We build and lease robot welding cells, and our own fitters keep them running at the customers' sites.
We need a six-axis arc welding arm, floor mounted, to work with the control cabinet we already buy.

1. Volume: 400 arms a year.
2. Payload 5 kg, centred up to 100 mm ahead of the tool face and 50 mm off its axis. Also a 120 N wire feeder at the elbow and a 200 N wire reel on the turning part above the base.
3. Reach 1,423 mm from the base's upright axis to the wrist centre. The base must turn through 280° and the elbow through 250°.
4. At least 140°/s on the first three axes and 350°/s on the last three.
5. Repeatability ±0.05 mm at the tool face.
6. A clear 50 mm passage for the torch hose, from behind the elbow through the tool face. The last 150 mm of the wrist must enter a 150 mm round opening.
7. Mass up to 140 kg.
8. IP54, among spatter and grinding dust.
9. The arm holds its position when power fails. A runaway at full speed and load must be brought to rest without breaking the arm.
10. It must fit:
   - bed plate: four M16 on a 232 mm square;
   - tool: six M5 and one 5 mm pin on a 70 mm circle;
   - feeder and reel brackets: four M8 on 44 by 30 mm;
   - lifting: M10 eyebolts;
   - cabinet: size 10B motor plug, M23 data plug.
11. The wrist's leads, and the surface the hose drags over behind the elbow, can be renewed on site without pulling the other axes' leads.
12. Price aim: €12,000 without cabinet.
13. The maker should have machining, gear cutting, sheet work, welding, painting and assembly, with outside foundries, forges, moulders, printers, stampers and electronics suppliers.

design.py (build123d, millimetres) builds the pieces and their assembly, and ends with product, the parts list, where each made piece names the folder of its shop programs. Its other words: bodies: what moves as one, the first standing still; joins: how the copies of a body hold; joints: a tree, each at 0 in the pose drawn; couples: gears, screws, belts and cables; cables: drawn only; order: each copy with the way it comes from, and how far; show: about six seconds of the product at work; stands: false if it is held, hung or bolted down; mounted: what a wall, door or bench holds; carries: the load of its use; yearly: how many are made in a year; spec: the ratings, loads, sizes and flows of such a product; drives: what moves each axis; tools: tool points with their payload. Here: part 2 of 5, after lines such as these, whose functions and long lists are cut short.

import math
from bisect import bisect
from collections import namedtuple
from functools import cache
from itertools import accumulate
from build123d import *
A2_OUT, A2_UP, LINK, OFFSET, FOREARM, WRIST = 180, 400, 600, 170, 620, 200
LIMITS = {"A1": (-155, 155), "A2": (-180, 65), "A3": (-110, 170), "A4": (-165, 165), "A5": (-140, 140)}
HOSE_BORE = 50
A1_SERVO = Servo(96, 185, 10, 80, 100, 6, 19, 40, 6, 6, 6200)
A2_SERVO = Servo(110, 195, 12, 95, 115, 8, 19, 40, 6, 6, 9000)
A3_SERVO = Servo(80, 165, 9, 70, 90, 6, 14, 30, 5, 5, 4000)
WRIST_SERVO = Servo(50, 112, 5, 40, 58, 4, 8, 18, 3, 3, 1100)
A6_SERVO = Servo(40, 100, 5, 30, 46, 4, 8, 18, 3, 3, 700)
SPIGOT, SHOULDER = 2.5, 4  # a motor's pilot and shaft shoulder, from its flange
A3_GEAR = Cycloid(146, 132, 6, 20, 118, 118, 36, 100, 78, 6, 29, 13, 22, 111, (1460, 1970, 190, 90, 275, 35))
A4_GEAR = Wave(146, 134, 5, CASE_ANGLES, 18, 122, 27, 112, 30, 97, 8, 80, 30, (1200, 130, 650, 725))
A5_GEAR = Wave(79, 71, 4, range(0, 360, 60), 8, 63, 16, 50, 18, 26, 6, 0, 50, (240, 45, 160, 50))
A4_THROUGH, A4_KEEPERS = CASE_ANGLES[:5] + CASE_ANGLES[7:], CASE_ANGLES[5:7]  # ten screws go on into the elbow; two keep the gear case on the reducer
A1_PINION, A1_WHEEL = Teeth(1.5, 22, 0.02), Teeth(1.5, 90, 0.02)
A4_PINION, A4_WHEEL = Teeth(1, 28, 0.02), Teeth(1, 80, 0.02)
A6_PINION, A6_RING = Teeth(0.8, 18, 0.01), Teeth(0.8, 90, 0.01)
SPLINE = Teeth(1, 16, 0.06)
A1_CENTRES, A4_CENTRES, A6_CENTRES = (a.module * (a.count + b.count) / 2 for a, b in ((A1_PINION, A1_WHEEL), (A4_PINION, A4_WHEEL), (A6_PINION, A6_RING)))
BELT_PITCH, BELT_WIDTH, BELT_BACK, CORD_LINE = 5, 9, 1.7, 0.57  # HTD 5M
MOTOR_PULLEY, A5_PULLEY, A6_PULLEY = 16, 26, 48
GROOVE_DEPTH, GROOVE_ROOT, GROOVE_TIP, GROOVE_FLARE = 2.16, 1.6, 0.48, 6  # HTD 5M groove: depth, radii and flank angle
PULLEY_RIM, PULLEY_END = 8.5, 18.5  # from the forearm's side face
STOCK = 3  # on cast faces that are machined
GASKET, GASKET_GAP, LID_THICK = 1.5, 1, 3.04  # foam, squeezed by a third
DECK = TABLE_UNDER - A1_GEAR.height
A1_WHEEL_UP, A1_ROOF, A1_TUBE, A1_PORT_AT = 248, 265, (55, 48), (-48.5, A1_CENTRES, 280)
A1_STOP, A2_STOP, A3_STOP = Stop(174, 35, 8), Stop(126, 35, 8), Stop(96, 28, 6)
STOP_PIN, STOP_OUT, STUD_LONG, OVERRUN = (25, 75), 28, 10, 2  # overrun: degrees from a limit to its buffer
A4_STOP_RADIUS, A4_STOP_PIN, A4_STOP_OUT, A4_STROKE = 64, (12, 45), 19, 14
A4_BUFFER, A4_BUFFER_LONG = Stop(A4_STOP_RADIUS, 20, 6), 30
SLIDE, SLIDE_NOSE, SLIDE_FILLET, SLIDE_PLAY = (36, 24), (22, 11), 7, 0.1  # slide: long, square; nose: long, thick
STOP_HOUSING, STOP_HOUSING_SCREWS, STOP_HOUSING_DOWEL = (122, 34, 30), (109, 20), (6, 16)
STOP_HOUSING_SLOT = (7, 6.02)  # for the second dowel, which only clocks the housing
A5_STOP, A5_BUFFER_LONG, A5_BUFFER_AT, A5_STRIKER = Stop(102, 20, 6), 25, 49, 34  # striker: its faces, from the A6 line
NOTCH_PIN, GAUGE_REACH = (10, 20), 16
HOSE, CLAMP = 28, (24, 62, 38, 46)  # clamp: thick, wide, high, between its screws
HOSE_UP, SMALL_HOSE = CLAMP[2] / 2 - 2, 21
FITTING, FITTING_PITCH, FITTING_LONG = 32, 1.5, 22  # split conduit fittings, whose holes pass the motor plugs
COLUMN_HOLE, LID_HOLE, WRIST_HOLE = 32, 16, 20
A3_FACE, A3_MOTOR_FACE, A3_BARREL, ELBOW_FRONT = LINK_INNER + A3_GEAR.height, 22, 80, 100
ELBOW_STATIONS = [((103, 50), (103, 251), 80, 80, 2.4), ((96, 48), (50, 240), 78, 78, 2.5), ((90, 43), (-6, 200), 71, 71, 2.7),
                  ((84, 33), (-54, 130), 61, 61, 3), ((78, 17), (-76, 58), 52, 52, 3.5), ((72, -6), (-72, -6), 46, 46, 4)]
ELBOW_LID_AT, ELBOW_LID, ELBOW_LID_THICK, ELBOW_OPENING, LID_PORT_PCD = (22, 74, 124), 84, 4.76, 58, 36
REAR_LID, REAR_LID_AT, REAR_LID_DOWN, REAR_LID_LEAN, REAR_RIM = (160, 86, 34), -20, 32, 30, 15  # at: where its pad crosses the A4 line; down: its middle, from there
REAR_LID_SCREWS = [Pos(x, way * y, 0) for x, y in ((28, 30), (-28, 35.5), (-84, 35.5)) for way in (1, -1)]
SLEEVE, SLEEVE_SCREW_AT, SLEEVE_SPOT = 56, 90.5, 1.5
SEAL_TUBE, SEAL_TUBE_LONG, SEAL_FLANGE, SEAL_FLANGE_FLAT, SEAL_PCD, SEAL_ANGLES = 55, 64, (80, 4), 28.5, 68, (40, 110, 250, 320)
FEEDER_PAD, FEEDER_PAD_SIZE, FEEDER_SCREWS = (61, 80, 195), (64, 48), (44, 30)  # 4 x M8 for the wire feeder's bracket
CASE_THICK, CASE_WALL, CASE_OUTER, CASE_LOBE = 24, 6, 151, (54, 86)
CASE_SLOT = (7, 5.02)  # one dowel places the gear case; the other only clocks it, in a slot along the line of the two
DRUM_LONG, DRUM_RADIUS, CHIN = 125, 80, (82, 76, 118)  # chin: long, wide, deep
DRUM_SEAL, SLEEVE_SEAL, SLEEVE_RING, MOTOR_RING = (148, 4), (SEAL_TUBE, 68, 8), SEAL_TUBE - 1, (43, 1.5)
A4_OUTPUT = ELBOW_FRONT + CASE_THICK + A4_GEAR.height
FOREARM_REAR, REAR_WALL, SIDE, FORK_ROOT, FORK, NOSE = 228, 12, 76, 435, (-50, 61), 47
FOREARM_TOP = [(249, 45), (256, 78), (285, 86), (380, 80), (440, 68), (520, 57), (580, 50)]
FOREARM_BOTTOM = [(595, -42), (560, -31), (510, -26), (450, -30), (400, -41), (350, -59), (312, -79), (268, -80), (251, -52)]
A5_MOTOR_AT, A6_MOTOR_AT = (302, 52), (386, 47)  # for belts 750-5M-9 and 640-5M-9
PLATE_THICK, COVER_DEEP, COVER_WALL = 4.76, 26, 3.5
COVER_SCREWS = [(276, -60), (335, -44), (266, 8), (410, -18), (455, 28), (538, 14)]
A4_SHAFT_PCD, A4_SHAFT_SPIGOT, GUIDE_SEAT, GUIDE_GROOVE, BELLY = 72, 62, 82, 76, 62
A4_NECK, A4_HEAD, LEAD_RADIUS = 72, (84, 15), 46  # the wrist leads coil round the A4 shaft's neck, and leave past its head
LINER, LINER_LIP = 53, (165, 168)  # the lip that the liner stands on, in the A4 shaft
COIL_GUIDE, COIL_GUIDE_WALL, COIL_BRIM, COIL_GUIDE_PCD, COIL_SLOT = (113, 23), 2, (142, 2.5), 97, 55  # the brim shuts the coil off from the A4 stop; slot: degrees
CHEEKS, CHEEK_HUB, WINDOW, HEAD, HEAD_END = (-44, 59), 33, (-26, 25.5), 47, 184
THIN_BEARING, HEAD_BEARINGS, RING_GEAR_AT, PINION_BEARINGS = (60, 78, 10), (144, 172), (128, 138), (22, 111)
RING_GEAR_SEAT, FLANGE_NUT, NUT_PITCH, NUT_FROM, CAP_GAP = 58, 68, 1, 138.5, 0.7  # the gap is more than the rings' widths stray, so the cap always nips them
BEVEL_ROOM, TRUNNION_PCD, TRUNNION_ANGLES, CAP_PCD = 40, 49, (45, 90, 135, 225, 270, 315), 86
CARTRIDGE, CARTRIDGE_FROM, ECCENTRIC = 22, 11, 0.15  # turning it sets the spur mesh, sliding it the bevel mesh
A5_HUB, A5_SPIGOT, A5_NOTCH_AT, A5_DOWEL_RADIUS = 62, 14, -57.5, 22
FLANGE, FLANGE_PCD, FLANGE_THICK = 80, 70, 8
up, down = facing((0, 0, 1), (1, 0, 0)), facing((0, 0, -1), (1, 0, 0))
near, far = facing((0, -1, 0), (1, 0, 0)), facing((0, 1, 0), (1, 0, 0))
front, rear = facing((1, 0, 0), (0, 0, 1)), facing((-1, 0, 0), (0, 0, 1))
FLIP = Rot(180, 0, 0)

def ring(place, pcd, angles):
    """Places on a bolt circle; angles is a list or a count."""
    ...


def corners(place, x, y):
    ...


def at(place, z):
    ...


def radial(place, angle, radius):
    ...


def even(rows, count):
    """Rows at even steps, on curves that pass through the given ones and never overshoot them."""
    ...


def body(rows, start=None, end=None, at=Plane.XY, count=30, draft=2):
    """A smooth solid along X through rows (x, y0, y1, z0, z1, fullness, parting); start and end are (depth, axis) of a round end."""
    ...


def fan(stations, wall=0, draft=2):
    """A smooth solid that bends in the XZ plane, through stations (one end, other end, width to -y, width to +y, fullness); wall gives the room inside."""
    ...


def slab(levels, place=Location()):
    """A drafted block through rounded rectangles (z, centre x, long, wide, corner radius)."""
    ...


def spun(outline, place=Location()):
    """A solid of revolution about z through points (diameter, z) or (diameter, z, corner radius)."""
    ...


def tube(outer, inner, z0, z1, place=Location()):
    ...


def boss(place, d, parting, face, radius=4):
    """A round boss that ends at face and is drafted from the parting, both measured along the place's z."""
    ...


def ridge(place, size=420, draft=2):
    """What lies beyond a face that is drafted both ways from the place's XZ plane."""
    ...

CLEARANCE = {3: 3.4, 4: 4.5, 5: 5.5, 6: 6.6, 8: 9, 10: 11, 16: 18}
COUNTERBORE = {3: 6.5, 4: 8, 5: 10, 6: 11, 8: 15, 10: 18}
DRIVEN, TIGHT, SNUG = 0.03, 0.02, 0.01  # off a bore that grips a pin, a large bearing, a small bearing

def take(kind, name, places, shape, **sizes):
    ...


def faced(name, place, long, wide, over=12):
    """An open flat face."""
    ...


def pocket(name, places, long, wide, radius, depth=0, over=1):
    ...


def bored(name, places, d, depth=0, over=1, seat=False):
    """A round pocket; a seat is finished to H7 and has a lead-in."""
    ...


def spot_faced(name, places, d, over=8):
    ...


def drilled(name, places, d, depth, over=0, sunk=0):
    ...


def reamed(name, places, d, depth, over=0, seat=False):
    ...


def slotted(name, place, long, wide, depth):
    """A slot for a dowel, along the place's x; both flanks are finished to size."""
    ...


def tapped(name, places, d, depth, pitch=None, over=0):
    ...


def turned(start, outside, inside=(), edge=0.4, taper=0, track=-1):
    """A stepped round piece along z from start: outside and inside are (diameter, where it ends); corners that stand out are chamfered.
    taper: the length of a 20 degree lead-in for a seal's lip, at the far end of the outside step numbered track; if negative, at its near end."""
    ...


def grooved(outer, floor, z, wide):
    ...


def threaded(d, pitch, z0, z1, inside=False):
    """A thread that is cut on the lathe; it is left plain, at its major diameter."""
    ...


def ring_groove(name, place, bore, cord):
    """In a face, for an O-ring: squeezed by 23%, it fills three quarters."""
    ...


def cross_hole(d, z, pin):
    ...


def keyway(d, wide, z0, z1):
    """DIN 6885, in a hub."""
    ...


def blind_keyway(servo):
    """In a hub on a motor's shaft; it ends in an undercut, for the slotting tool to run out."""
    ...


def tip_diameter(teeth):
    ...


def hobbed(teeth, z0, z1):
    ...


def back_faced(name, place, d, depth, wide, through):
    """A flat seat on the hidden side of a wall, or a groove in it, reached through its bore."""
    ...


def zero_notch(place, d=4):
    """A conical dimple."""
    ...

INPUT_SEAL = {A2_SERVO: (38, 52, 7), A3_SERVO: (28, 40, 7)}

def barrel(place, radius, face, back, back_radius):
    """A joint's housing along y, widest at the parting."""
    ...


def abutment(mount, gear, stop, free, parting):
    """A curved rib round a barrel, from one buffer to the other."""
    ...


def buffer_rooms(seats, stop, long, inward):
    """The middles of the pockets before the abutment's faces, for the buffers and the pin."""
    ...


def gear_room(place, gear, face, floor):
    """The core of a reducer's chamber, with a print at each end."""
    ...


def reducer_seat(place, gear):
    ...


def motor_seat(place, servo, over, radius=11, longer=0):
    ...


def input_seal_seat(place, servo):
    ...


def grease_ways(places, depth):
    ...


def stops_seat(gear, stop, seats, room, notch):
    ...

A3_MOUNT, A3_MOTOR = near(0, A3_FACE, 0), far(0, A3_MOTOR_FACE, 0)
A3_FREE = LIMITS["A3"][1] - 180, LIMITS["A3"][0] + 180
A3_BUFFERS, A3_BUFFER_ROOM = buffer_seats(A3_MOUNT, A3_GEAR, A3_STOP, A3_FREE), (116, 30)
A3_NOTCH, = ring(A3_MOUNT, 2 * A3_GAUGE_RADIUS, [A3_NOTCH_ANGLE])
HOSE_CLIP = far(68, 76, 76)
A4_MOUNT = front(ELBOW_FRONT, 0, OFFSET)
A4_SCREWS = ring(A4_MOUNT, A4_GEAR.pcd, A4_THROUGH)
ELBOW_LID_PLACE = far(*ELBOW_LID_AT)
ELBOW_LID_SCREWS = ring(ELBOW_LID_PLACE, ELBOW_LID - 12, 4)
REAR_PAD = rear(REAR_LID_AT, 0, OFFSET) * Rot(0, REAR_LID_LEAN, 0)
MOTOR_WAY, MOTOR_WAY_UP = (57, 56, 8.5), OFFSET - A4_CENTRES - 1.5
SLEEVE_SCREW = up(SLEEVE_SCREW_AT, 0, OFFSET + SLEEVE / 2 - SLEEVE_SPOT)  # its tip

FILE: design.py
CHIN_WAY = front(ELBOW_FRONT, 15, 71)  # for the wrist harness
CASE_DOWELS = ring(A4_MOUNT, A4_GEAR.pcd, (90, 270))
ELBOW_PLUGS = [radial(near(0, -28, 0), a, A3_BARREL - 1) for a in (210, 270)]


def rear_pad(low, high):
    return slab([(z, -REAR_LID_DOWN, *REAR_LID) for z in (low, high)], REAR_PAD)


@cache
def elbow_body():
    with BuildPart(mode=Mode.PRIVATE) as elbow:
        add(fan([((112, 50), (112, 252), 80, 80, 2.4), *ELBOW_STATIONS[1:]]))
        add(rear_pad(-REAR_RIM - 8, 2 * STOCK))
        add([ridge(front(ELBOW_FRONT + 5, 0, 150)), ridge(at(REAR_PAD, STOCK + 1), 240)], mode=Mode.SUBTRACT)
        add(barrel(near(0, 0, 0), A3_BARREL, A3_FACE, 52, 72))
        add(abutment(A3_MOUNT, A3_GEAR, A3_STOP, A3_FREE, A3_FACE))
        add(slab([(z, 0, FEEDER_PAD_SIZE[0] + more, FEEDER_PAD_SIZE[1] + more, 8 + more / 2) for z, more in ((-FEEDER_PAD[1], 5), (STOCK, 0))], far(*FEEDER_PAD)))
        add(boss(HOSE_CLIP, 20, -30, STOCK, 2))
        add(boss(ELBOW_LID_PLACE, ELBOW_LID + 2, -40, STOCK, 2))
    return elbow.part


@cache
def elbow_rooms():
    with BuildPart(mode=Mode.PRIVATE) as room:
        add(fan(ELBOW_STATIONS[:5], 8))
        add([Solid.make_box(60, 200, 300, Plane((ELBOW_FRONT - 15, -100, 0))), Solid.make_box(300, 74, 128, Plane((-150, -100, -28))), tube(2 * A3_BARREL - 32, 0, -80, 80, near(0, 0, 0))], mode=Mode.SUBTRACT)
        add([slab([(-8, 0, 92, 132, 16), (40, 0, 92, 132, 16)], buffer_rooms(A3_BUFFERS, A3_STOP, *A3_BUFFER_ROOM)[1]), tube(18, 0, -24, 0, HOSE_CLIP),
             slab([(z, 0, *FEEDER_PAD_SIZE, 8) for z in (-26, 0)], far(*FEEDER_PAD)), rear_pad(-REAR_RIM, 2 * STOCK), tube(17, 0, -4, DRUM_RADIUS, SLEEVE_SCREW)], mode=Mode.SUBTRACT)
        add([tube(48, 0, -30, 40, A4_MOUNT), slab([(z, 0, 100, 46, 22.9) for z in (-20, 96)], rear(0, 0, OFFSET - 28))])
        add(spun([(0, -40), (ELBOW_OPENING + 2, -40), (ELBOW_OPENING - 1, 25), (0, 25)], ELBOW_LID_PLACE))
    return [room.part, gear_room(near(0, 0, 0), A3_GEAR, A3_FACE, 4)]


def make_elbow():
    with BuildPart() as elbow:
        add(elbow_body())
        add(elbow_rooms(), mode=Mode.SUBTRACT)
        faced("front face", front(ELBOW_FRONT, 0, 152), 216, 170)
        bored("seal flange room", A4_MOUNT, SEAL_FLANGE[0] + 1, SEAL_FLANGE[1] + 0.3)
        bored("sleeve way", A4_MOUNT, SLEEVE + 0.2, 20)
        pocket("motor way", front(ELBOW_FRONT, 0, MOTOR_WAY_UP), *MOTOR_WAY, 17)
        drilled("harness way", CHIN_WAY, WRIST_HOLE, 16)
        tapped("gear case screws", A4_SCREWS, 5, 11)
        reamed("dowels", CASE_DOWELS, 5 - DRIVEN, 7)
        faced("rear pad", REAR_PAD * Pos(-REAR_LID_DOWN, 0, 0), REAR_LID[0] + 10, REAR_LID[1] + 10)
        tapped("rear lid screws", [REAR_PAD * p for p in REAR_LID_SCREWS], 4, 10)
        bored("hose opening", rear(16, 0, OFFSET), SLEEVE + 0.4, 0, 70)
        pocket("motor opening", rear(-15, 0, MOTOR_WAY_UP), *MOTOR_WAY, 0, 70)
        drilled("sleeve screw way", at(SLEEVE_SCREW, 52), CLEARANCE[6], 32)
        tapped("sleeve screw", at(SLEEVE_SCREW, 20), 6, 20.5)
        bored("reducer face", A3_MOUNT, A3_GEAR.outer + 11, 0, A3_GEAR.height)
        reducer_seat(A3_MOUNT, A3_GEAR)
        stops_seat(A3_GEAR, A3_STOP, A3_BUFFERS, A3_BUFFER_ROOM, A3_NOTCH)
        motor_seat(A3_MOTOR, A3_SERVO, 36)
        input_seal_seat(A3_MOTOR, A3_SERVO)
        bored("lid seat", ELBOW_LID_PLACE, ELBOW_LID + 4, 0, 8)
        tapped("lid screws", ELBOW_LID_SCREWS, 4, 15)
        pocket("feeder pad", far(*FEEDER_PAD), FEEDER_PAD_SIZE[0] + 6, FEEDER_PAD_SIZE[1] + 6, 9, 0, 5)
        tapped("feeder screws", corners(far(*FEEDER_PAD), *FEEDER_SCREWS), 8, 16)
        spot_faced("clip seat", HOSE_CLIP, 24, 5)
        tapped("clip screw", HOSE_CLIP, 6, 12)
        grease_ways(ELBOW_PLUGS, 28)
    return elbow.part


# the drum over the A4 cable loop: z along A4 from the elbow's front, x up
DRUM_SCREWS = [radial(Pos(0, 0, CASE_THICK / 2), a, DRUM_RADIUS - 0.25) for a in (60, 120, 240, 300)]
A4_GAUGE = radial(Pos(0, 0, A4_OUTPUT + 4 - ELBOW_FRONT), 0, DRUM_RADIUS - 0.9)
CHIN_INLET, CHIN_OUTLET = far(-88, CHIN[1] / 2 - 2.5, 50), rear(2.5 - CHIN[2], 0, 50)
CASE_PLUGS = [radial(Pos(0, 0, 16), a, CASE_OUTER / 2) for a in (270, 330)]
A4_STOP_PAD = near(0, -DRUM_RADIUS, FOREARM_REAR - A4_STOP_OUT + SLIDE_NOSE[1] - SLIDE[1] / 2 - ELBOW_FRONT)
A4_STOP_PAD_FROM = A4_STOP_PAD.position.Z - STOP_HOUSING[1] / 2 - 2
NOSE_WIDE = round(2 * A4_STOP_RADIUS * math.sin(math.radians(180 - LIMITS["A4"][1] - OVERRUN)) - A4_STOP_PIN[0], 1)
STOP_DOWELS = ring(Location(), STOP_HOUSING_SCREWS[0], (0, 180))
COIL_CLIP = far(-96, -28, 50) * Rot(0, 0, 30)


def drum_shape(wall, low, high):
    long, wide, deep = CHIN
    with BuildPart(mode=Mode.PRIVATE) as drum:
        add(slab([(low, -deep / 2 - 20, deep - 40 - 2 * wall, wide - 2 * wall, 16 - wall), (long - wall, -deep / 2 - 20, deep - 45 - 2 * wall, wide - 5 - 2 * wall, 14 - wall)]))
        fillet(drum.edges().group_by(Axis.Z)[-1], 12 - wall)
        add(spun([(0, low), (2 * (DRUM_RADIUS - wall), low), (2 * (DRUM_RADIUS - wall) - (3.4 if wall else 4.6), high), (0, high)]))
    return drum.part


@cache
def drum_body():
    pad = slab([(z, DRUM_RADIUS - 20, 44 + more, STOP_HOUSING[0] + more, 3) for z, more in ((A4_STOP_PAD_FROM, 2), (DRUM_LONG + 2, 0))], Rot(0, 0, 270))  # of the A4 stop
    return solid_of(drum_shape(0, -2, DRUM_LONG + 2), pad)


@cache
def drum_rooms():
    with BuildPart(mode=Mode.PRIVATE) as room:
        add(drum_shape(5.5, -14, DRUM_LONG + 14))
        add([tube(14, 0, -8, 0, COIL_CLIP), *[tube(FITTING + 10, 0, -8, 2, p) for p in (CHIN_INLET, CHIN_OUTLET)]], mode=Mode.SUBTRACT)
    return [room.part]


def make_drum():
    with BuildPart() as drum:
        add(drum_body())
        add(drum_rooms(), mode=Mode.SUBTRACT)
        faced("rear face", down(-19, 0, 0), 210, 176)
        bored("pilot", down(0, 0, 0), CASE_OUTER, CASE_THICK + A4_GEAR.flange + 2, seat=True)
        faced("front face", up(0, 0, DRUM_LONG), 176, 176)
        bored("seal seat", up(0, 0, DRUM_LONG), *DRUM_SEAL, seat=True)
        spot_faced("fitting seats", [CHIN_INLET, CHIN_OUTLET], FITTING + 6, 6)
        tapped("fittings", [CHIN_INLET, CHIN_OUTLET], FITTING, 11, FITTING_PITCH)
        drilled("screws", DRUM_SCREWS, CLEARANCE[4], 7, sunk=9)
        drilled("grease plug ways", [at(p, 8) for p in CASE_PLUGS], 11, 10)
        tapped("clip screw", at(COIL_CLIP, -9) * FLIP, 4, 11)
        faced("stop pad", A4_STOP_PAD, STOP_HOUSING[0] + 10, STOP_HOUSING[1] + 12)
        pocket("nose slot", A4_STOP_PAD * Pos(0, (SLIDE[1] - SLIDE_NOSE[1]) / 2, 0), NOSE_WIDE + 2 * (SLIDE_FILLET + A4_STROKE), SLIDE_NOSE[1] + 1, 3.5, 14)
        tapped("stop housing screws", corners(A4_STOP_PAD, *STOP_HOUSING_SCREWS), 6, 17)
        reamed("stop housing dowels", [A4_STOP_PAD * p for p in STOP_DOWELS], STOP_HOUSING_DOWEL[0] - DRIVEN, STOP_HOUSING_DOWEL[1] / 2)
        tapped("gauge", A4_GAUGE, 8, 9, 1)
    return drum.part


# ================================================================ forearm: on the A4 line, x from A3
A5_MOUNT = far(FOREARM, A5_GEAR.flange - SIDE, 0)
A5_SCREWS = ring(near(FOREARM, A5_GEAR.flange - SIDE, 0), A5_GEAR.pcd, A5_GEAR.angles)
FOREARM_SCREWS = ring(front(FOREARM_REAR + REAR_WALL, 0, 0), A4_SHAFT_PCD, 8)
A5_PLATE, A6_PLATE = near(A5_MOTOR_AT[0], -SIDE, A5_MOTOR_AT[1]), far(A6_MOTOR_AT[0], SIDE, A6_MOTOR_AT[1])
A5_GAUGE = up(FOREARM, A5_NOTCH_AT, NOSE + 1.6)
CABLE_HOLE = rear(FOREARM_REAR, LEAD_RADIUS, 0)
A4_STOP = rear(FOREARM_REAR, -A4_STOP_RADIUS, 0)
A4_DOWEL = rear(FOREARM_REAR, 0, A4_SHAFT_PCD / 2)
FOREARM_EARTH, = ring(front(FOREARM_REAR + REAR_WALL, 0, 0), A4_SHAFT_PCD, [225])
COIL_GUIDE_SCREWS = ring(Location(), COIL_GUIDE_PCD, (60, 180, 300))
A5_STOP_ANGLE = LIMITS["A5"][1] + OVERRUN
A5_BUFFERS = [Pos(FOREARM, 0, 0) * Rot(0, way * A5_STOP_ANGLE, 0) * side(A5_STOP.radius, A5_BUFFER_AT, -way * (A5_STRIKER + A5_BUFFER_LONG)) for side, way in ((down, -1), (up, 1))]
GUIDE_SCREW = up(FORK_ROOT - 7, 0, 73)


def plate_screws(place, servo):
    return corners(place, servo.square + 19, servo.square - 16)


def side_outline(y, inset=0):
    """The forearm from the side, drawn in by inset."""
    radius = NOSE - inset
    line = [Vector(*p) for p in ((FOREARM, -NOSE), *FOREARM_BOTTOM, (246, 0), *FOREARM_TOP, (FOREARM, NOSE))]
    ways = [(b - a).normalized() + (c - b).normalized() for a, b, c in zip(line, line[1:], line[2:])]
    points = [(FOREARM, y, -radius), *[(p.X + inset * w.normalized().Y, y, p.Y - inset * w.normalized().X) for p, w in zip(line[1:], ways)], (FOREARM, y, radius)]
    back, run = len(FOREARM_BOTTOM) + 1, [0, *accumulate((b - a).length for a, b in zip(line, line[1:]))]
    halves = [Edge.make_spline([Vector(p) for p in points[part]], ends, parameters=run[part], scale=False)
              for part, ends in ((slice(back + 1), [Vector(-1, 0, 0), Vector(-0.06, 0, 1)]), (slice(back, None), [Vector(0.06, 0, 1), Vector(1, 0, 0)]))]
    return Wire([*halves, Edge.make_three_point_arc(points[-1], (FOREARM + radius, y, 0), points[0])])


def fork_gap():
    middle, wide = sum(FORK) / 2, FORK[1] - FORK[0]
    return slab([(z, FORK_ROOT - 0.03 * abs(z) + 150, 300, wide + 0.05 * abs(z), 4) for z in (-100, 0, 100)], Pos(0, middle, 0))


def a5_abutment():
    """A wedge on the far beam; the forearm's screws and the hose pass beside it."""
    (x, _, z), slope, inner = A5_BUFFERS[0].position, math.tan(math.radians(180 - A5_STOP_ANGLE)), A5_BUFFER_AT - A5_STOP.buffer / 2
    tip, high, root = x + (z + 2.5) / slope, z + 9.5, SIDE - 6
    with BuildPart(mode=Mode.PRIVATE) as wedge:
        add(slab([(h, tip - abs(h) / slope - long / 2, long, 2 * (root - inner) - 0.05 * abs(h), 3) for h, long in ((-high, 14), (0, high / slope + 15.5), (high, 14))], Pos(0, root, 0)))
        split(bisect_by=Plane.XZ.offset(-root), keep=Keep.TOP)
    return wedge.part


@cache
def forearm_body():
    with BuildPart(mode=Mode.PRIVATE) as arm:
        add(Solid.make_loft([side_outline(y, inset) for y, inset in ((-84, 0.6), (0, -2.5), (84, 0.6))]))
        add([ridge(side(440, way * (SIDE + 4.5), 0), 480) for side, way in ((near, -1), (far, 1))], mode=Mode.SUBTRACT)
        add(spun([(0, FOREARM_REAR - 8), (2 * SIDE + 2, FOREARM_REAR - 8), (2 * SIDE + 2, 243, 3), (2 * SIDE - 10, 247), (2 * SIDE - 10, 262), (0, 262)], front(0, 0, 0)))
        add(ridge(rear(FOREARM_REAR - 4.5, 0, 0) * Rot(0, 0, 90)), mode=Mode.SUBTRACT)
        add(slab([(0, 392, 110, 106, 14), (BELLY, 392, 100, 96, 12)], FLIP))  # belly round the hose guide
        add(tube(2 * A4_STOP_PIN[0], 0, -A4_STOP_PIN[1] + 10, -2, A4_STOP))  # round the A4 stop pin
        add(fork_gap(), mode=Mode.SUBTRACT)
        add(a5_abutment())
    return arm.part


@cache
def forearm_rooms():
    with BuildPart(mode=Mode.PRIVATE) as room:
        add(body([(254, -58, 58, -58, 62, 3, 0), (272, -63, 63, -72, 81, 6, 0), (310, -63, 63, -71, 81, 6, 0), (355, -62, 62, -50, 78, 6, 0), (422, -60, 60, -26, 68, 6, 0)], count=12))
        add(spun([(0, FOREARM_REAR - 35), (54, FOREARM_REAR - 35), (54, 242), (132, 242, 4), (128, 262), (88, 275), (88, 421), (GUIDE_SEAT, 421), (GUIDE_SEAT, FORK_ROOT + 35), (0, FORK_ROOT + 35)], front(0, 0, 0)))
        add(boss(A4_STOP * FLIP, 2 * A4_STOP_PIN[0], 0, A4_STOP_PIN[1] - A4_STOP_OUT + 9), mode=Mode.SUBTRACT)
    return [room.part]


def make_forearm():
    with BuildPart() as arm:
        add(forearm_body())
        add(forearm_rooms(), mode=Mode.SUBTRACT)
        faced("rear face", rear(FOREARM_REAR, 0, 0), 164, 164)
        bored("shaft pilot", rear(FOREARM_REAR, 0, 0), A4_SHAFT_SPIGOT, REAR_WALL + 3, seat=True)
        back_faced("screw seat", rear(FOREARM_REAR, 0, 0), 84, REAR_WALL, 4, A4_SHAFT_SPIGOT)
        drilled("shaft screws", [p * Pos(0, 0, -REAR_WALL) * FLIP for p in FOREARM_SCREWS], CLEARANCE[5], REAR_WALL + 1)
        drilled("cable way", CABLE_HOLE, WRIST_HOLE, 16)
        reamed("stop pin", A4_STOP, A4_STOP_PIN[0] - DRIVEN, A4_STOP_PIN[1] - A4_STOP_OUT)
        reamed("shaft dowel", A4_DOWEL, 5, 7)
        tapped("earth stud", at(FOREARM_EARTH, -REAR_WALL) * FLIP, 4, REAR_WALL + 2)
        tapped("coil guide screws", [rear(FOREARM_REAR, 0, 0) * p for p in COIL_GUIDE_SCREWS], 4, REAR_WALL)
        for side, way in ((near, -1), (far, 1)):
            faced("side face", side(460, way * SIDE, 0), 428, 190)
            for (x, z), servo in ((A5_MOTOR_AT, WRIST_SERVO), (A6_MOTOR_AT, A6_SERVO)):
                pocket("motor window", side(x, way * SIDE, z), servo.square + 8, servo.square + 3, 6, 32)
            tapped("cover screws", [side(x, way * SIDE, z) for x, z in COVER_SCREWS], 4, 9)
        tapped("plate screws", plate_screws(A5_PLATE, WRIST_SERVO) + plate_screws(A6_PLATE, A6_SERVO), 4, 9)
        bored("reducer flange", near(FOREARM, -SIDE, 0), A5_GEAR.outer + 1, A5_GEAR.flange)
        bored("reducer pilot", A5_MOUNT * FLIP, A5_GEAR.nose, 20, seat=True)
        tapped("reducer screws", A5_SCREWS, 4, 10)
        bored("bearing seat", far(FOREARM, SIDE, 0), THIN_BEARING[1] - TIGHT, THIN_BEARING[2] + 0.5, seat=True)  # the A5 reducer alone locates the swing housing
        bored("trunnion way", far(FOREARM, SIDE - THIN_BEARING[2] - 0.5, 0), 74, 6)
        spot_faced("buffer seats", A5_BUFFERS, A5_STOP.buffer + 2, 5)
        tapped("buffer studs", A5_BUFFERS, A5_STOP.stud, STUD_LONG + 2)
        tapped("gauge", A5_GAUGE, 8, 19, 1)
        drilled("guide ring screw way", GUIDE_SCREW, CLEARANCE[6], 16, 1)
        tapped("guide ring screw", at(GUIDE_SCREW, -16), 6, 19)
    return arm.part


COVER_RIM = SIDE + GASKET_GAP
COVER_OUTSIDE = ((-2, 0), (6, 0.3), (13, 0.7), (19, 1.9), (23, 4.5), (COVER_DEEP, 10))  # depth, drawn in by
COVER_INSIDE = ((-2, 3.7), (5, 4), (11, 4.4), (17, 5.3), (20.5, 7.3), (COVER_DEEP - COVER_WALL, 11))
COVER_SEAT = 17


def cover_screws(way):
    return [(far if way > 0 else near)(x, way * (COVER_RIM + COVER_SEAT), z) for x, z in COVER_SCREWS]


def dome(way, rows):
    return Solid.make_loft([side_outline(way * (COVER_RIM + deep), inset) for deep, inset in rows])


@cache
def cover_body(way):
    return dome(way, even(COVER_OUTSIDE, 9))


@cache
def cover_rooms(way):
    with BuildPart(mode=Mode.PRIVATE) as room:
        add(dome(way, even(COVER_INSIDE, 9)))
        add([boss(p * FLIP, 11.5, -7, COVER_SEAT + 2, 0.5) for p in cover_screws(way)], mode=Mode.SUBTRACT)
        add(dome(way, (COVER_INSIDE[0], (-16, 5))))  # core print
    return [room.part]

def belt_cover(way):
    with BuildPart() as cover:
        add(cover_body(way))
        add(cover_rooms(way), mode=Mode.SUBTRACT)
        faced("rim", (near if way > 0 else far)(457, way * COVER_RIM, 0), 430, 180)
        spot_faced("screw seats", cover_screws(way), COUNTERBORE[4], COVER_DEEP - COVER_SEAT + 1)
        drilled("screws", cover_screws(way), CLEARANCE[4], COVER_SEAT + 1)
    return cover.part


def make_a5_cover():
    return belt_cover(-1)


def make_a6_cover():
    return belt_cover(1)


# ================================================================ swing housing: origin at the wrist centre, x toward the flange
SWING_ROWS = [(-30, -42, 57, -30, 30, 5, 0), (10, -43, 58, -30, 30, 5, 0), (55, -43, 57, -29, 29, 4.5, 0), (95, -44, 55, -35, 35, 3.2, 0), (125, -45, 50, -44, 44, 2.2, 0), (140, -44, 44, -44, 44, 2, 0)]


@cache
def swing_body():
    with BuildPart(mode=Mode.PRIVATE) as swing:
        add(body(SWING_ROWS, (30, "y"), count=20))
        add(tube(2 * CHEEK_HUB, 0, -CHEEKS[1] - 4, 4 - CHEEKS[0], near(0, 0, 0)))
        add(spun([(0, 104), (60, 104), (2 * HEAD, 128, 25), (2 * HEAD, HEAD_END + 6), (0, HEAD_END + 6)], front(0, 0, 0)))
        add(spun([(0, 10), (30, 10), (30, 150, 12), (0, 150)], front(0, A6_CENTRES, 0)))  # over the pinion shaft
        add(slab([(z, A5_STOP.radius, 24 - 0.05 * abs(z), 21 - 0.05 * abs(z), 3) for z in (-A5_STRIKER, 0, A5_STRIKER)], Pos(0, A5_BUFFER_AT - 1, 0)))  # striker of the A5 buffers
        add([ridge(near(0, CHEEKS[0] - 3, 0), 80), ridge(far(0, CHEEKS[1] + 3, 0), 80), ridge(front(HEAD_END + 3.5, 0, 0) * Rot(0, 0, 90), 120)], mode=Mode.SUBTRACT)
        add(slab([(z, 24 + 0.03 * abs(z), 168, WINDOW[1] - WINDOW[0] + 0.05 * abs(z), 12) for z in (-60, 0, 60)], Pos(0, sum(WINDOW) / 2, 0)), mode=Mode.SUBTRACT)
    return swing.part


@cache
def swing_rooms():
    return [spun([(0, 86), (46, 86), (46, 126), (69, 128), (71, HEAD_END + 32), (0, HEAD_END + 32)], front(0, 0, 0))]


CHEEK_SCREWS = ring(far(0, CHEEKS[0] + 12, 0), A5_GEAR.output_pcd, A5_GEAR.output_count)
TRUNNION_SCREWS = ring(far(0, CHEEKS[1], 0), TRUNNION_PCD, TRUNNION_ANGLES)
CAP_SCREWS = ring(front(HEAD_END, 0, 0), CAP_PCD, 6)
A6_GAUGE = up(163, 0, HEAD + 1.2)
REAR_SEAL, FRONT_SEAL, PINION_BEARING, INPUT_BEARING = (55, 63, 5), (64, 74, 5), (10, 19, 5), (8, 22, 7)
PINION_BORE = rear(3 - CHEEK_HUB, A6_CENTRES, ECCENTRIC)
CARTRIDGE_SCREWS = [up(x, A6_CENTRES, ECCENTRIC + (CARTRIDGE - 0.02) / 2) for x in (42, 74)]  # their tips
A5_DOWEL = near(A5_DOWEL_RADIUS, CHEEKS[0], 0)


def make_swing_housing():
    with BuildPart() as swing:
        add(swing_body())
        add(swing_rooms(), mode=Mode.SUBTRACT)
        faced("head face", front(HEAD_END, 0, 0), 100, 100)
        bored("bearing seats", front(HEAD_END, 0, 0), THIN_BEARING[1] - SNUG, HEAD_END - HEAD_BEARINGS[0], seat=True)  # the cap presses the outer rings home, and clamps them
        bored("ring gear room", front(HEAD_BEARINGS[0], 0, 0), 75, HEAD_BEARINGS[0] - 126)
        bored("seal seat", front(126, 0, 0), REAR_SEAL[1], 6, seat=True)
        bored("hose way", front(120, 0, 0), HOSE_BORE + 0.5, 26)
        tapped("cap screws", CAP_SCREWS, 3, 8)
        bored("far cheek", far(0, CHEEKS[1], 0), 2 * CHEEK_HUB + 4, 0, 5)
        bored("bevel room", far(0, CHEEKS[1], 0), BEVEL_ROOM, CHEEKS[1] - WINDOW[1] + 1, seat=True)
        tapped("trunnion screws", TRUNNION_SCREWS, 4, 8)
        spot_faced("output screw seats", CHEEK_SCREWS, COUNTERBORE[5], 8)
        bored("near cheek", near(0, CHEEKS[0], 0), 2 * CHEEK_HUB + 4, 0, 5)
        bored("output pilot", near(0, CHEEKS[0], 0), A5_SPIGOT, 19, seat=True)
        reamed("hub dowel", A5_DOWEL, 4, 7)
        drilled("output screws", [p * Pos(0, 0, -12) * FLIP for p in CHEEK_SCREWS], CLEARANCE[5], 13)
        bored("cartridge bore mouth", PINION_BORE, CARTRIDGE + 16, 0, 7)
        reamed("cartridge bore", PINION_BORE, CARTRIDGE, PINION_BEARINGS[1] + PINION_BEARING[2] + 1 - PINION_BORE.position.X, seat=True)
        drilled("pinion room", PINION_BORE, 17, RING_GEAR_AT[1] + 1.5 - PINION_BORE.position.X)
        tapped("cartridge screws", [at(p, 16) for p in CARTRIDGE_SCREWS], 5, 18, over=5)
        tapped("gauge", A6_GAUGE, 8, 13, 1)
    return swing.part


# ================================================================ turned and geared pieces
FIT = 0.02  # off a shaft that slides into an H7 seat
HUB_GAP = 0.5  # between a shaft's end and what clamps its hub


def motor_hub(servo):
    """The bore of a hub on a motor's shaft, from the shaft's shoulder."""
    return servo.shaft, servo.reach + HUB_GAP


A1_PINION_TEETH, A1_PINION_SEAT = (42, 58), 51


def make_a1_pinion():
    with BuildPart() as pinion:
        turned(SHOULDER, [(29, A1_PINION_TEETH[0]), (tip_diameter(A1_PINION), A1_PINION_TEETH[1])], [motor_hub(A1_SERVO), (CLEARANCE[6], A1_PINION_SEAT), (COUNTERBORE[6], A1_PINION_TEETH[1])])
        blind_keyway(A1_SERVO)
        hobbed(A1_PINION, *A1_PINION_TEETH)
    return pinion.part


WHEEL_PILOT, A1_WHEEL_WIDE, A4_WHEEL_WIDE = 60, 14, 10
A1_WHEEL_SCREWS, A4_WHEEL_SCREWS = ring(up(0, 0, 8), 69, 6), ring(up(0, 0, 6.5), 67, 6)


def wheel(teeth, wide, recess, screws, size):
    web = screws[0].position.Z
    with BuildPart() as gear:
        turned(0, [(tip_diameter(teeth), wide)], [(WHEEL_PILOT, web), (recess, wide)])
        drilled("screws", screws, CLEARANCE[size], web + 1)
        hobbed(teeth, 0, wide)
    return gear.part


def make_a1_wheel():
    return wheel(A1_WHEEL, A1_WHEEL_WIDE, 114, A1_WHEEL_SCREWS, 5)


def make_a4_wheel():
    return wheel(A4_WHEEL, A4_WHEEL_WIDE, 73.5, A4_WHEEL_SCREWS, 3)


RING_GROOVE, TUBE_RING_AT = 3, 14  # for a 2 mm cord: how wide, and how much smaller in diameter; where on the tube


def make_cable_tube():
    outer, long = A1_TUBE[0] - FIT, A1_ROOF + 10 - DECK
    with BuildPart() as pipe:
        turned(0, [(66, 3), (outer, long)], [(A1_TUBE[1], long)], 0.6, taper=5)
        grooved(outer, A1_TUBE[0] - RING_GROOVE, TUBE_RING_AT, RING_GROOVE)
    return pipe.part


SPLINE_AT = {A2_SERVO: (58, 74), A3_SERVO: (49, 65)}
HUB_END, HUB_CONE = 4, {A2_SERVO: 20, A3_SERVO: 4}  # the hub's end, past the motor's shaft; its cone leads the seal's lip on, and lets the spline's hob run out
SEAL_WASHERS = {A2_SERVO: (10, 6.7, 1), A3_SERVO: (9, 5.7, 1)}  # under the head of a shaft's screw, so that no grease goes along it to the motor


def input_shaft(servo):
    start, end = SPLINE_AT[servo]
    with BuildPart() as shaft:
        turned(SHOULDER, [(INPUT_SEAL[servo][0], servo.reach + HUB_END), (13, start), (tip_diameter(SPLINE), end)], [motor_hub(servo), (CLEARANCE[servo.end_screw], end)],
               taper=HUB_CONE[servo], track=0)
        blind_keyway(servo)
        hobbed(SPLINE, start, end)
    return shaft.part


def make_a2_input_shaft():
    return input_shaft(A2_SERVO)


def make_a3_input_shaft():
    return input_shaft(A3_SERVO)


def make_a4_pinion():
    with BuildPart() as pinion:
        turned(SHOULDER, [(16, 8), (tip_diameter(A4_PINION), PULLEY_END)], [motor_hub(WRIST_SERVO)], 0.3)
        keyway(WRIST_SERVO.shaft, WRIST_SERVO.key, SHOULDER, PULLEY_END)
        hobbed(A4_PINION, 8, PULLEY_END)
    return pinion.part


A4_MOTOR = Pos(-A4_CENTRES, 0, 0)
WHEEL_ROOM = 86
CASE_EARTH = up(-79, 13, CASE_THICK)


def case_outline():
    with BuildSketch(mode=Mode.PRIVATE) as outline:
        Circle(CASE_OUTER / 2 - 0.05)
        with Locations((20 - CASE_LOBE[1], 0)):
            RectangleRounded(40, CASE_LOBE[0], 10)
        fillet([v for v in outline.vertices() if abs(math.hypot(v.X, v.Y) - CASE_OUTER / 2) < 0.1 and v.X < 0], 7)
    return outline.sketch


def make_gear_case():
    top, (dowel_slot, dowel_hole) = up(0, 0, CASE_THICK), ring(FLIP, A4_GEAR.pcd, (90, 270))
    with BuildPart() as case:
        extrude(case_outline(), CASE_THICK)
        bored("wheel room", top, WHEEL_ROOM, CASE_THICK - CASE_WALL, seat=True)
        bored("pinion room", top * A4_MOTOR, 32, CASE_THICK + 0.5)
        bored("seal tube seat", up(0, 0, CASE_WALL), SEAL_TUBE, CASE_WALL + 0.5, seat=True)
        back_faced("O-ring groove", up(0, 0, CASE_WALL), SLEEVE_RING + 4, 1.7, 2.6, SEAL_TUBE)
        tapped("seal tube screws", ring(FLIP, SEAL_PCD, SEAL_ANGLES), 4, CASE_WALL + 2)
        drilled("screws", ring(top, A4_GEAR.pcd, A4_THROUGH), CLEARANCE[5], CASE_THICK + 0.5)
        tapped("reducer screws", ring(top, A4_GEAR.pcd, A4_KEEPERS), 5, 13.5)
        tapped("earth stud", CASE_EARTH, 4, 9)
        grease_ways(CASE_PLUGS, 34)
        bored("motor pilot", A4_MOTOR * FLIP, WRIST_SERVO.pilot, 3, seat=True)
        ring_groove("motor O-ring groove", A4_MOTOR * FLIP, *MOTOR_RING)
        tapped("motor screws", ring(A4_MOTOR * FLIP, WRIST_SERVO.pcd, 4), 4, 8)
        reamed("dowel", dowel_hole, 5, 7)
        slotted("dowel slot", dowel_slot, *CASE_SLOT, 7)
        tapped("drum screws", [at(p, CASE_OUTER / 2 - DRUM_RADIUS + 0.25) for p in DRUM_SCREWS], 4, 8)
    return case.part


A4_SHAFT_LONG, A4_SHAFT_FLANGE, HOLLOW = FOREARM_REAR - A4_OUTPUT, 8, 57
A4_SHAFT_SCREWS = ring(up(0, 0, A4_SHAFT_FLANGE), A4_GEAR.output_pcd, A4_GEAR.output_count)


def make_a4_shaft():
    end, lip = A4_SHAFT_LONG + 4, [x - A4_OUTPUT for x in LINER_LIP]
    with BuildPart() as shaft:
        turned(-3, [(A4_GEAR.recess - FIT, 0), (124, A4_SHAFT_FLANGE), (A4_NECK, A4_SHAFT_LONG - A4_HEAD[1]), (A4_HEAD[0], A4_SHAFT_LONG), (A4_SHAFT_SPIGOT - FIT, end)],
               [(SLEEVE_SEAL[1], SLEEVE_SEAL[2] - 3), (HOLLOW, lip[0]), (HOSE_BORE + 1, lip[1]), (LINER + 0.3, end)], 0.5)
        drilled("reducer screws", [p * Pos(0, 0, -A4_SHAFT_FLANGE) * FLIP for p in A4_SHAFT_SCREWS], CLEARANCE[5], A4_SHAFT_FLANGE + 0.5)
        tapped("forearm screws", ring(up(0, 0, A4_SHAFT_LONG), A4_SHAFT_PCD, 8), 5, 10)
        reamed("forearm dowel", up(A4_SHAFT_PCD / 2, 0, A4_SHAFT_LONG), 5 - DRIVEN, 6)
        bored("lead way", up(0, -LEAD_RADIUS, A4_SHAFT_LONG), WRIST_HOLE + 7, A4_HEAD[1] + 0.5)
        zero_notch(radial(Pos(0, 0, A4_SHAFT_FLANGE / 2), 0, 62))
    return shaft.part


SEAL_SCREWS = ring(down(0, 0, -SEAL_FLANGE[1]), SEAL_PCD, SEAL_ANGLES)


def make_seal_tube():
    with BuildPart() as pipe:  # screwed to the gear case; the lip of the A4 shaft's seal runs on its hardened and ground end
        turned(-SEAL_FLANGE[1], [(SEAL_FLANGE[0], 0), (SEAL_TUBE - FIT, SEAL_TUBE_LONG)], [(HOSE_BORE, SEAL_TUBE_LONG)], 0.5, taper=3)
        faced("flat for the motor", rear(-SEAL_FLANGE_FLAT, 0, -SEAL_FLANGE[1] / 2), 12, SEAL_FLANGE[0])
        drilled("screws", SEAL_SCREWS, CLEARANCE[4], SEAL_FLANGE[1] + 0.5, sunk=9)
    return pipe.part


SLEEVE_MOUTH = Pos(0, 0, REAR_LID_AT - 7 - ELBOW_FRONT) * Rot(0, 180 - REAR_LID_LEAN, 0)


def make_hose_sleeve():
    end = -SEAL_FLANGE[1]
    with BuildPart() as sleeve:  # a wearing piece: with its set screw drawn back it pulls out of the elbow's rear
        turned(SLEEVE_MOUTH.position.Z - 18, [(SLEEVE - 0.05, end)], [(HOSE_BORE, end)], 0.7)
        faced("mitre", SLEEVE_MOUTH, 120, 60, 40)
        spot_faced("screw spot", front(SLEEVE / 2 - SLEEVE_SPOT, 0, SLEEVE_SCREW_AT - ELBOW_FRONT), CLEARANCE[6], 3)
    return sleeve.part


def make_coil_guide():
    (d, high), (brim, thick), inner, bore = COIL_GUIDE, COIL_BRIM, COIL_GUIDE[0] - 2 * COIL_GUIDE_WALL, A4_HEAD[0] + 0.8
    with BuildPart() as guide:  # a cup on the forearm's rear face: the leads enter by its slot, and the stop pin and the slide's nose stay outside
        with BuildSketch(Plane.XY.offset(high - thick)) as flat:
            Circle(brim / 2)
            holes_at([Location()], bore)
            SlotArc(Edge.make_circle(LEAD_RADIUS, start_angle=90, end_angle=90 + COIL_SLOT), inner - 2 * LEAD_RADIUS - 0.4, mode=Mode.SUBTRACT)
            fillet([v for v in flat.vertices() if abs(math.hypot(v.X, v.Y) - bore / 2) < 0.01 and v.Y > 1], 2)
        extrude(amount=thick)
        fillet(guide.edges().group_by(Axis.Z)[-1], 1.2)
        add([tube(d, inner, 0, high - thick), *[tube(COIL_GUIDE_PCD - bore + 0.4, 0, 0, high - thick, p * Pos(0.5, 0, 0)) for p in COIL_GUIDE_SCREWS]])
        add(tube(WRIST_HOLE + 7, 0, 0, 3.5, Pos(0, LEAD_RADIUS, 0)), mode=Mode.SUBTRACT)  # room for the grommet
        add([tube(hole, 0, z, high, p) for p in COIL_GUIDE_SCREWS for hole, z in ((CLEARANCE[4], 0), (COUNTERBORE[4], high - 8))], mode=Mode.SUBTRACT)
    return guide.part


SLIDE_ENDS = [side(way * SLIDE[0] / 2, SLIDE[1] / 2, SLIDE[1] / 2) for side, way in ((front, 1), (rear, -1))]


def slide_outline():
    with BuildSketch(mode=Mode.PRIVATE) as outline:
        RectangleRounded(*SLIDE, 1, align=(Align.CENTER, Align.MIN))
        with Locations((0, 2 - SLIDE_NOSE[0] / 2)):
            RectangleRounded(NOSE_WIDE, SLIDE_NOSE[0] + 4, 1)
        fillet([v for v in outline.vertices() if abs(v.Y) < 0.01 and abs(v.X) < NOSE_WIDE / 2 + 0.01], SLIDE_FILLET)
    return outline.sketch


def make_stop_slide():
    with BuildPart() as slide:
        extrude(slide_outline(), SLIDE[1])
        pocket("nose", up(0, -16, SLIDE[1]), SLIDE[0] + 16, 32, 7, SLIDE[1] - SLIDE_NOSE[1])
        tapped("buffer studs", SLIDE_ENDS, A4_BUFFER.stud, STUD_LONG + 2)
    return slide.part


def stop_housing_outline():
    with BuildSketch(mode=Mode.PRIVATE) as outline:
        RectangleRounded(*STOP_HOUSING[:2], 4)
    return outline.sketch


def make_stop_housing():
    (dowel_hole, dowel_slot), depth = [p * FLIP for p in STOP_DOWELS], STOP_HOUSING_DOWEL[1] / 2 + 1
    with BuildPart() as housing:  # its pocket is a little shorter than slide and buffers, so nothing rattles
        extrude(stop_housing_outline(), STOP_HOUSING[2])
        pocket("pocket", down(0, 0, 0), SLIDE[0] + 2 * A4_BUFFER_LONG - 0.6, SLIDE[1] + 2 * SLIDE_PLAY, 3.5, SLIDE[1] + 2 * SLIDE_PLAY)
        drilled("screws", corners(up(0, 0, STOP_HOUSING[2]), *STOP_HOUSING_SCREWS), CLEARANCE[6], STOP_HOUSING[2] + 0.5)
        reamed("dowel", dowel_hole, STOP_HOUSING_DOWEL[0], depth)
        slotted("dowel slot", dowel_slot, *STOP_HOUSING_SLOT, depth)
    return housing.part


GUIDE, GUIDE_COLLAR, GUIDE_GASKET = GUIDE_SEAT - 1.6, GUIDE_SEAT + 12, 8  # the gasket is thick, for it lies on a drafted cast face
GUIDE_AT = FORK_ROOT + 5  # pushed home on the liner
LINER_LONG = GUIDE_AT - LINER_LIP[1]


def make_guide_ring():
    with BuildPart() as guide:
        turned(-19, [(GUIDE, 0), (GUIDE_COLLAR, 6)], [(LINER + 0.3, 0), (HOSE_BORE, 6)], 0.7)  # goes into a cored hole
        grooved(GUIDE, GUIDE_GROOVE, GUIDE_SCREW.position.X - GUIDE_AT, 7)
    return guide.part


def make_hose_liner():
    with BuildPart() as liner:
        turned(0, [(LINER, LINER_LONG)], [(HOSE_BORE, LINER_LONG)], 0.3)
    return liner.part


def pulley_diameter(count):
    return round(count * BELT_PITCH / math.pi - 2 * CORD_LINE, 2)


def groove_edges(rim, cutter=0):
    """A belt groove on the x axis, from lip to lip; or the path in it of a cutter with that radius."""
    centre, out, across = Vector(rim - GROOVE_DEPTH + GROOVE_ROOT, 0), Vector(1, 0).rotate(Axis.Z, GROOVE_FLARE), Vector(0, 1).rotate(Axis.Z, GROOVE_FLARE)
    foot, tip, root = centre + across * (GROOVE_ROOT + GROOVE_TIP), GROOVE_TIP + cutter, GROOVE_ROOT - cutter
    corner = foot + out * (math.sqrt(foot.dot(out) ** 2 - foot.length ** 2 + (rim + 0.02 - GROOVE_TIP) ** 2) - foot.dot(out))
    half = [corner + way.normalized() * tip for way in (corner, corner.normalized() - across, -across)] + [centre + way.normalized() * root for way in (across, across - Vector(1, 0), Vector(-1, 0))]
    p = half + [Vector(v.X, -v.Y) for v in half[-2::-1]]
    return [Edge.make_three_point_arc(*p[a:b + 1]) if b - a == 2 else Edge.make_line(p[a], p[b]) for a, b in ((0, 2), (2, 3), (3, 5), (5, 7), (7, 8), (8, 10))]


def pulley(count, hub, start=SHOULDER, key=WRIST_SERVO.key):
    outer = pulley_diameter(count)
    depth, edges = PULLEY_END - PULLEY_RIM + (0 if hub[-1][0] > outer else 0.5), groove_edges(outer / 2)
    groove = Face(Wire([*edges, Edge.make_three_point_arc(edges[-1] @ 1, (outer / 2 + 1, 0), edges[0] @ 0)]))
    with BuildPart() as wheel_:
        turned(start, [*hub, (outer, PULLEY_END)], [motor_hub(WRIST_SERVO)], 0.3)
        take("belt", "belt grooves", ring(up(0, 0, PULLEY_END), 0, count), Solid.extrude(groove, (0, 0, -depth)), rim=outer / 2, depth=depth)
        keyway(WRIST_SERVO.shaft, key, start, PULLEY_END)
    return wheel_.part


BELT_FLANGE, WASHER_THICK, KEY = 29, 1.52, (2, 10)
TRUNNION_END, INPUT_BEARINGS, INPUT_COLLAR = SIDE + 2, (SIDE - 10, SIDE - 3), (11, SIDE - 12)  # the collar: diameter, and where the bevel pinion ends
INPUT_LIP = INPUT_BEARINGS[1] + INPUT_BEARING[2]


def make_motor_pulley():
    return pulley(MOTOR_PULLEY, [(16, PULLEY_RIM - 1.5), (BELT_FLANGE, PULLEY_RIM)])


def make_a5_pulley():
    return pulley(A5_PULLEY, [(16, PULLEY_RIM)])


def make_a6_pulley():
    return pulley(A6_PULLEY, [(12, PULLEY_RIM - 2), (28, PULLEY_RIM)], INPUT_LIP - SIDE, KEY[0])  # its nose clamps the inner rings against the shaft's collar


def disc(outer):
    with BuildPart() as washer:
        with BuildSketch():
            Circle(outer / 2)
            holes_at([Location()], CLEARANCE[3])
        extrude(amount=WASHER_THICK)
    return washer.part


def make_belt_flange():
    return disc(BELT_FLANGE)


def make_end_washer():
    return disc(14)


PINION_SPACER, PINION_SPACER_NOSE = (16, 10.1, PINION_BEARINGS[1] - PINION_BEARINGS[0] - PINION_BEARING[2]), (12.8, 1)  # its noses touch the inner rings only


def make_pinion_spacer():
    (outer, bore, long), (nose, nose_long) = PINION_SPACER, PINION_SPACER_NOSE
    with BuildPart() as spacer:  # bonded on with retaining compound: it stiffens the shaft, so that the overhung pinion stays square to the ring gear
        turned(0, [(nose, nose_long), (outer, long - nose_long), (nose, long)], [(bore, long)], 0.2)
    return spacer.part


def make_pinion_cartridge():
    end, seat = PINION_BEARINGS[1] + PINION_BEARING[2], PINION_BEARING[1] - SNUG
    with BuildPart() as cartridge:  # each bearing is pressed in from its own end, by its outer ring, against a shoulder
        turned(CARTRIDGE_FROM, [(CARTRIDGE + 0.5, end)], [(seat + 0.4, PINION_BEARINGS[0]), (seat, PINION_BEARINGS[0] + PINION_BEARING[2]), (17, PINION_BEARINGS[1]), (seat, end)], 0.5)
        drilled("pin way", near(0, -CARTRIDGE / 2 - 1, WHEEL_PIN.at), 4, CARTRIDGE + 2)  # for the punch and its anvil, and for the tommy bar that sets the cartridge
        take("eccentric", "outside", Pos(ECCENTRIC, 0, 0), tube(CARTRIDGE + 3, CARTRIDGE - FIT, CARTRIDGE_FROM, end), d=CARTRIDGE - FIT, z0=CARTRIDGE_FROM, z1=end)
    return cartridge.part


Pin = namedtuple("Pin", "d long at")  # at: from the bevel pair's apex, or from the wrist centre
PINION_PIN, WHEEL_PIN, SPACER_PIN = Pin(2, 12, INPUT_COLLAR[1] - A6_CENTRES - 2.5), Pin(3, 16, 15), Pin(3, 5, 157.5)
SPACER, SPACER_AT, SPACER_SLOT = 64, HEAD_BEARINGS[0] + THIN_BEARING[2], 4


def make_bearing_spacer():
    with BuildPart() as spacer:  # the flange's pin keeps its notch in line with the torch pin; the slot lets the nut draw it against the front bearing
        long = HEAD_BEARINGS[1] - SPACER_AT
        turned(0, [(SPACER, long)], [(THIN_BEARING[0] + 0.04, long)], 0.2)
        zero_notch(radial(Pos(0, 0, long / 2), 0, SPACER / 2))
        pocket("pin slot", radial(Pos(0, 0, SPACER_PIN.at - SPACER_AT), 0, SPACER / 2), SPACER_SLOT, SPACER_PIN.d, SPACER_PIN.d / 2 - 0.01, 3)
    return spacer.part


def make_outer_spacer():
    with BuildPart() as spacer:  # ground to length with the inner one, so the pair keeps its maker's preload; lined up through the gauge's hole before the cap is tightened
        long = HEAD_BEARINGS[1] - SPACER_AT
        turned(0, [(THIN_BEARING[1] - 0.1, long)], [(THIN_BEARING[1] - 5, long)], 0.3)
        drilled("feeler way", radial(Pos(0, 0, long / 2), 0, THIN_BEARING[1] / 2), 6, 3.5)
    return spacer.part


def make_a5_hub():
    start, face = A5_GEAR.nose_end + 0.5, SIDE + CHEEKS[0]
    with BuildPart() as hub:  # between the A5 reducer and the swing housing, to which it is dowelled
        turned(start, [(A5_HUB, face), (A5_SPIGOT - FIT, face + 4)], [(A5_GEAR.output, A5_GEAR.height), (0, face + 4)], 0.3)
        drilled("screws", ring(up(0, 0, face), A5_GEAR.output_pcd, A5_GEAR.output_count), CLEARANCE[5], face - A5_GEAR.height + 0.5)
        reamed("dowel", up(A5_DOWEL_RADIUS, 0, face), 4 - DRIVEN, 6)
        zero_notch(radial(Pos(0, 0, SIDE + A5_NOTCH_AT), 270, A5_HUB / 2), 3)
    return hub.part


def make_trunnion():
    with BuildPart() as trunnion:
        turned(CHEEKS[1] - 3, [(BEVEL_ROOM - FIT, CHEEKS[1]), (THIN_BEARING[0] + 0.01, SIDE), (65, TRUNNION_END), (28, INPUT_LIP + 1.8)],
               [(35, INPUT_BEARINGS[0] - 2), (INPUT_BEARING[1] - SNUG, INPUT_LIP), (19, INPUT_LIP + 1.8)])
        drilled("screws", ring(up(0, 0, TRUNNION_END), TRUNNION_PCD, TRUNNION_ANGLES), CLEARANCE[4], TRUNNION_END - CHEEKS[1] + 0.5)
    return trunnion.part


KEY_SEAT = front(INPUT_BEARING[0] / 2, 0, SIDE + SHOULDER + 7)


def make_a6_input_shaft():
    end, start = SIDE + WRIST_SERVO.reach, A6_CENTRES + 12
    with BuildPart() as shaft:
        turned(start, [(6 - FIT, INPUT_COLLAR[1]), (INPUT_COLLAR[0], INPUT_BEARINGS[0]), (INPUT_BEARING[0] - 0.01, end)], edge=0.3)
        tapped("end screw", up(0, 0, end), 3, 7)
        pocket("key seat", KEY_SEAT, KEY[1], KEY[0], KEY[0] / 2 - 0.01, 0.6 * KEY[0])
        cross_hole(6, A6_CENTRES + PINION_PIN.at, PINION_PIN.d)
    return shaft.part


def make_a6_pinion_shaft():
    with BuildPart() as shaft:
        turned(9, [(PINION_BEARING[0] - 0.01, PINION_BEARINGS[1] + PINION_BEARING[2]), (12, RING_GEAR_AT[0] - 1), (tip_diameter(A6_PINION), RING_GEAR_AT[1] + 0.5)], edge=0.3)
        add(spun([(0, 9), (2.9, 9), (0, 11.5)]), mode=Mode.SUBTRACT)  # centre hole
        cross_hole(PINION_BEARING[0], WHEEL_PIN.at, WHEEL_PIN.d)
        hobbed(A6_PINION, RING_GEAR_AT[0] - 1, RING_GEAR_AT[1] + 0.5)
    return shaft.part


RING_GEAR_BORE, NOTCH_PIN_GROUND, STOP_PIN_GROUND = RING_GEAR_SEAT - 0.08, NOTCH_PIN[0] + DRIVEN, STOP_PIN[0] + 0.05  # shrunk on, driven in


def make_ring_gear():
    with BuildPart() as gear:
        turned(RING_GEAR_AT[0], [(tip_diameter(A6_RING), RING_GEAR_AT[1])], [(RING_GEAR_BORE, RING_GEAR_AT[1])], 0.3)
        hobbed(A6_RING, *RING_GEAR_AT)
    return gear.part


NUT_RELIEF = HEAD_BEARINGS[0]  # it reaches under the rear inner ring, so the nut clamps the narrowest pair too
FLANGE_FROM, FLANGE_LEAD_IN = 121, 2.5  # the rear end stays clear of the housing with the narrowest pair


def make_flange_nut():
    with BuildPart() as nut:  # draws the inner rings onto their spacer, which sets the preload; it goes on with threadlocker
        turned(NUT_FROM, [(FLANGE_NUT, HEAD_BEARINGS[0])], [(THIN_BEARING[0], HEAD_BEARINGS[0])], 0.3)
        threaded(THIN_BEARING[0], NUT_PITCH, NUT_FROM, HEAD_BEARINGS[0], inside=True)
        drilled("spanner holes", [radial(Pos(0, 0, (NUT_FROM + HEAD_BEARINGS[0]) / 2), a, FLANGE_NUT / 2) for a in range(0, 360, 90)], 2.5, 2)
    return nut.part


def make_tool_flange():
    face = up(0, 0, WRIST)
    with BuildPart() as flange:
        turned(FLANGE_FROM, [(REAR_SEAL[0], RING_GEAR_AT[0] - 1), (RING_GEAR_SEAT, RING_GEAR_AT[1]), (THIN_BEARING[0], NUT_RELIEF), (THIN_BEARING[0] + 0.01, HEAD_BEARINGS[1] + THIN_BEARING[2]),
                       (FRONT_SEAL[0], WRIST - FLANGE_THICK), (FLANGE, WRIST)], [(HOSE_BORE, WRIST - 4), (60, WRIST)], taper=-FLANGE_LEAD_IN, track=0)
        grooved(THIN_BEARING[0], THIN_BEARING[0] - 1.6 * NUT_PITCH, NUT_RELIEF, 2 * NUT_PITCH)
        threaded(THIN_BEARING[0], NUT_PITCH, RING_GEAR_AT[1], NUT_RELIEF)
        tapped("torch screws", ring(face, FLANGE_PCD, 6), 5, FLANGE_THICK + 2)
        reamed("torch pin", ring(face, FLANGE_PCD, [0]), 5, FLANGE_THICK + 1)
        drilled("spacer pin", radial(Pos(0, 0, SPACER_PIN.at), 0, THIN_BEARING[0] / 2), SPACER_PIN.d, 3.2, 0.5)
    return flange.part


CAP_THICK = 6


def make_bearing_cap():
    with BuildPart() as cap:
        turned(HEAD_BEARINGS[1] + THIN_BEARING[2], [(THIN_BEARING[1] - 0.06, HEAD_END + CAP_GAP), (2 * HEAD, HEAD_END + CAP_THICK)], [(FRONT_SEAL[1], HEAD_END + 4), (FRONT_SEAL[0] + 2, HEAD_END + CAP_THICK)])
        drilled("screws", ring(up(0, 0, HEAD_END + CAP_THICK), CAP_PCD, 6), CLEARANCE[3], CAP_THICK + 0.5)
    return cap.part


def make_notch_pin():
    with BuildPart() as pin:
        turned(0, [(NOTCH_PIN_GROUND, NOTCH_PIN[1])], edge=0.6)
        zero_notch(up(0, 0, NOTCH_PIN[1]))
    return pin.part


def make_stop_pin():
    with BuildPart() as pin:
        turned(0, [(STOP_PIN_GROUND, STOP_PIN[1])], edge=1)
    return pin.part


# ================================================================ clamps, plates, lids and gaskets
def clamp_outline():
    with BuildSketch(mode=Mode.PRIVATE) as outline:
        Rectangle(CLAMP[1], CLAMP[2], align=(Align.CENTER, Align.MIN))
        fillet(outline.vertices(), 2)
        SlotCenterToCenter(2 * HOSE_UP, HOSE - 0.6, rotation=90, mode=Mode.SUBTRACT)  # it nips the hose
    return outline.sketch


CLAMP_PLACE = Rot(0, 0, 90) * Rot(90, 0, 0) * Pos(0, 0, -CLAMP[0] / 2)
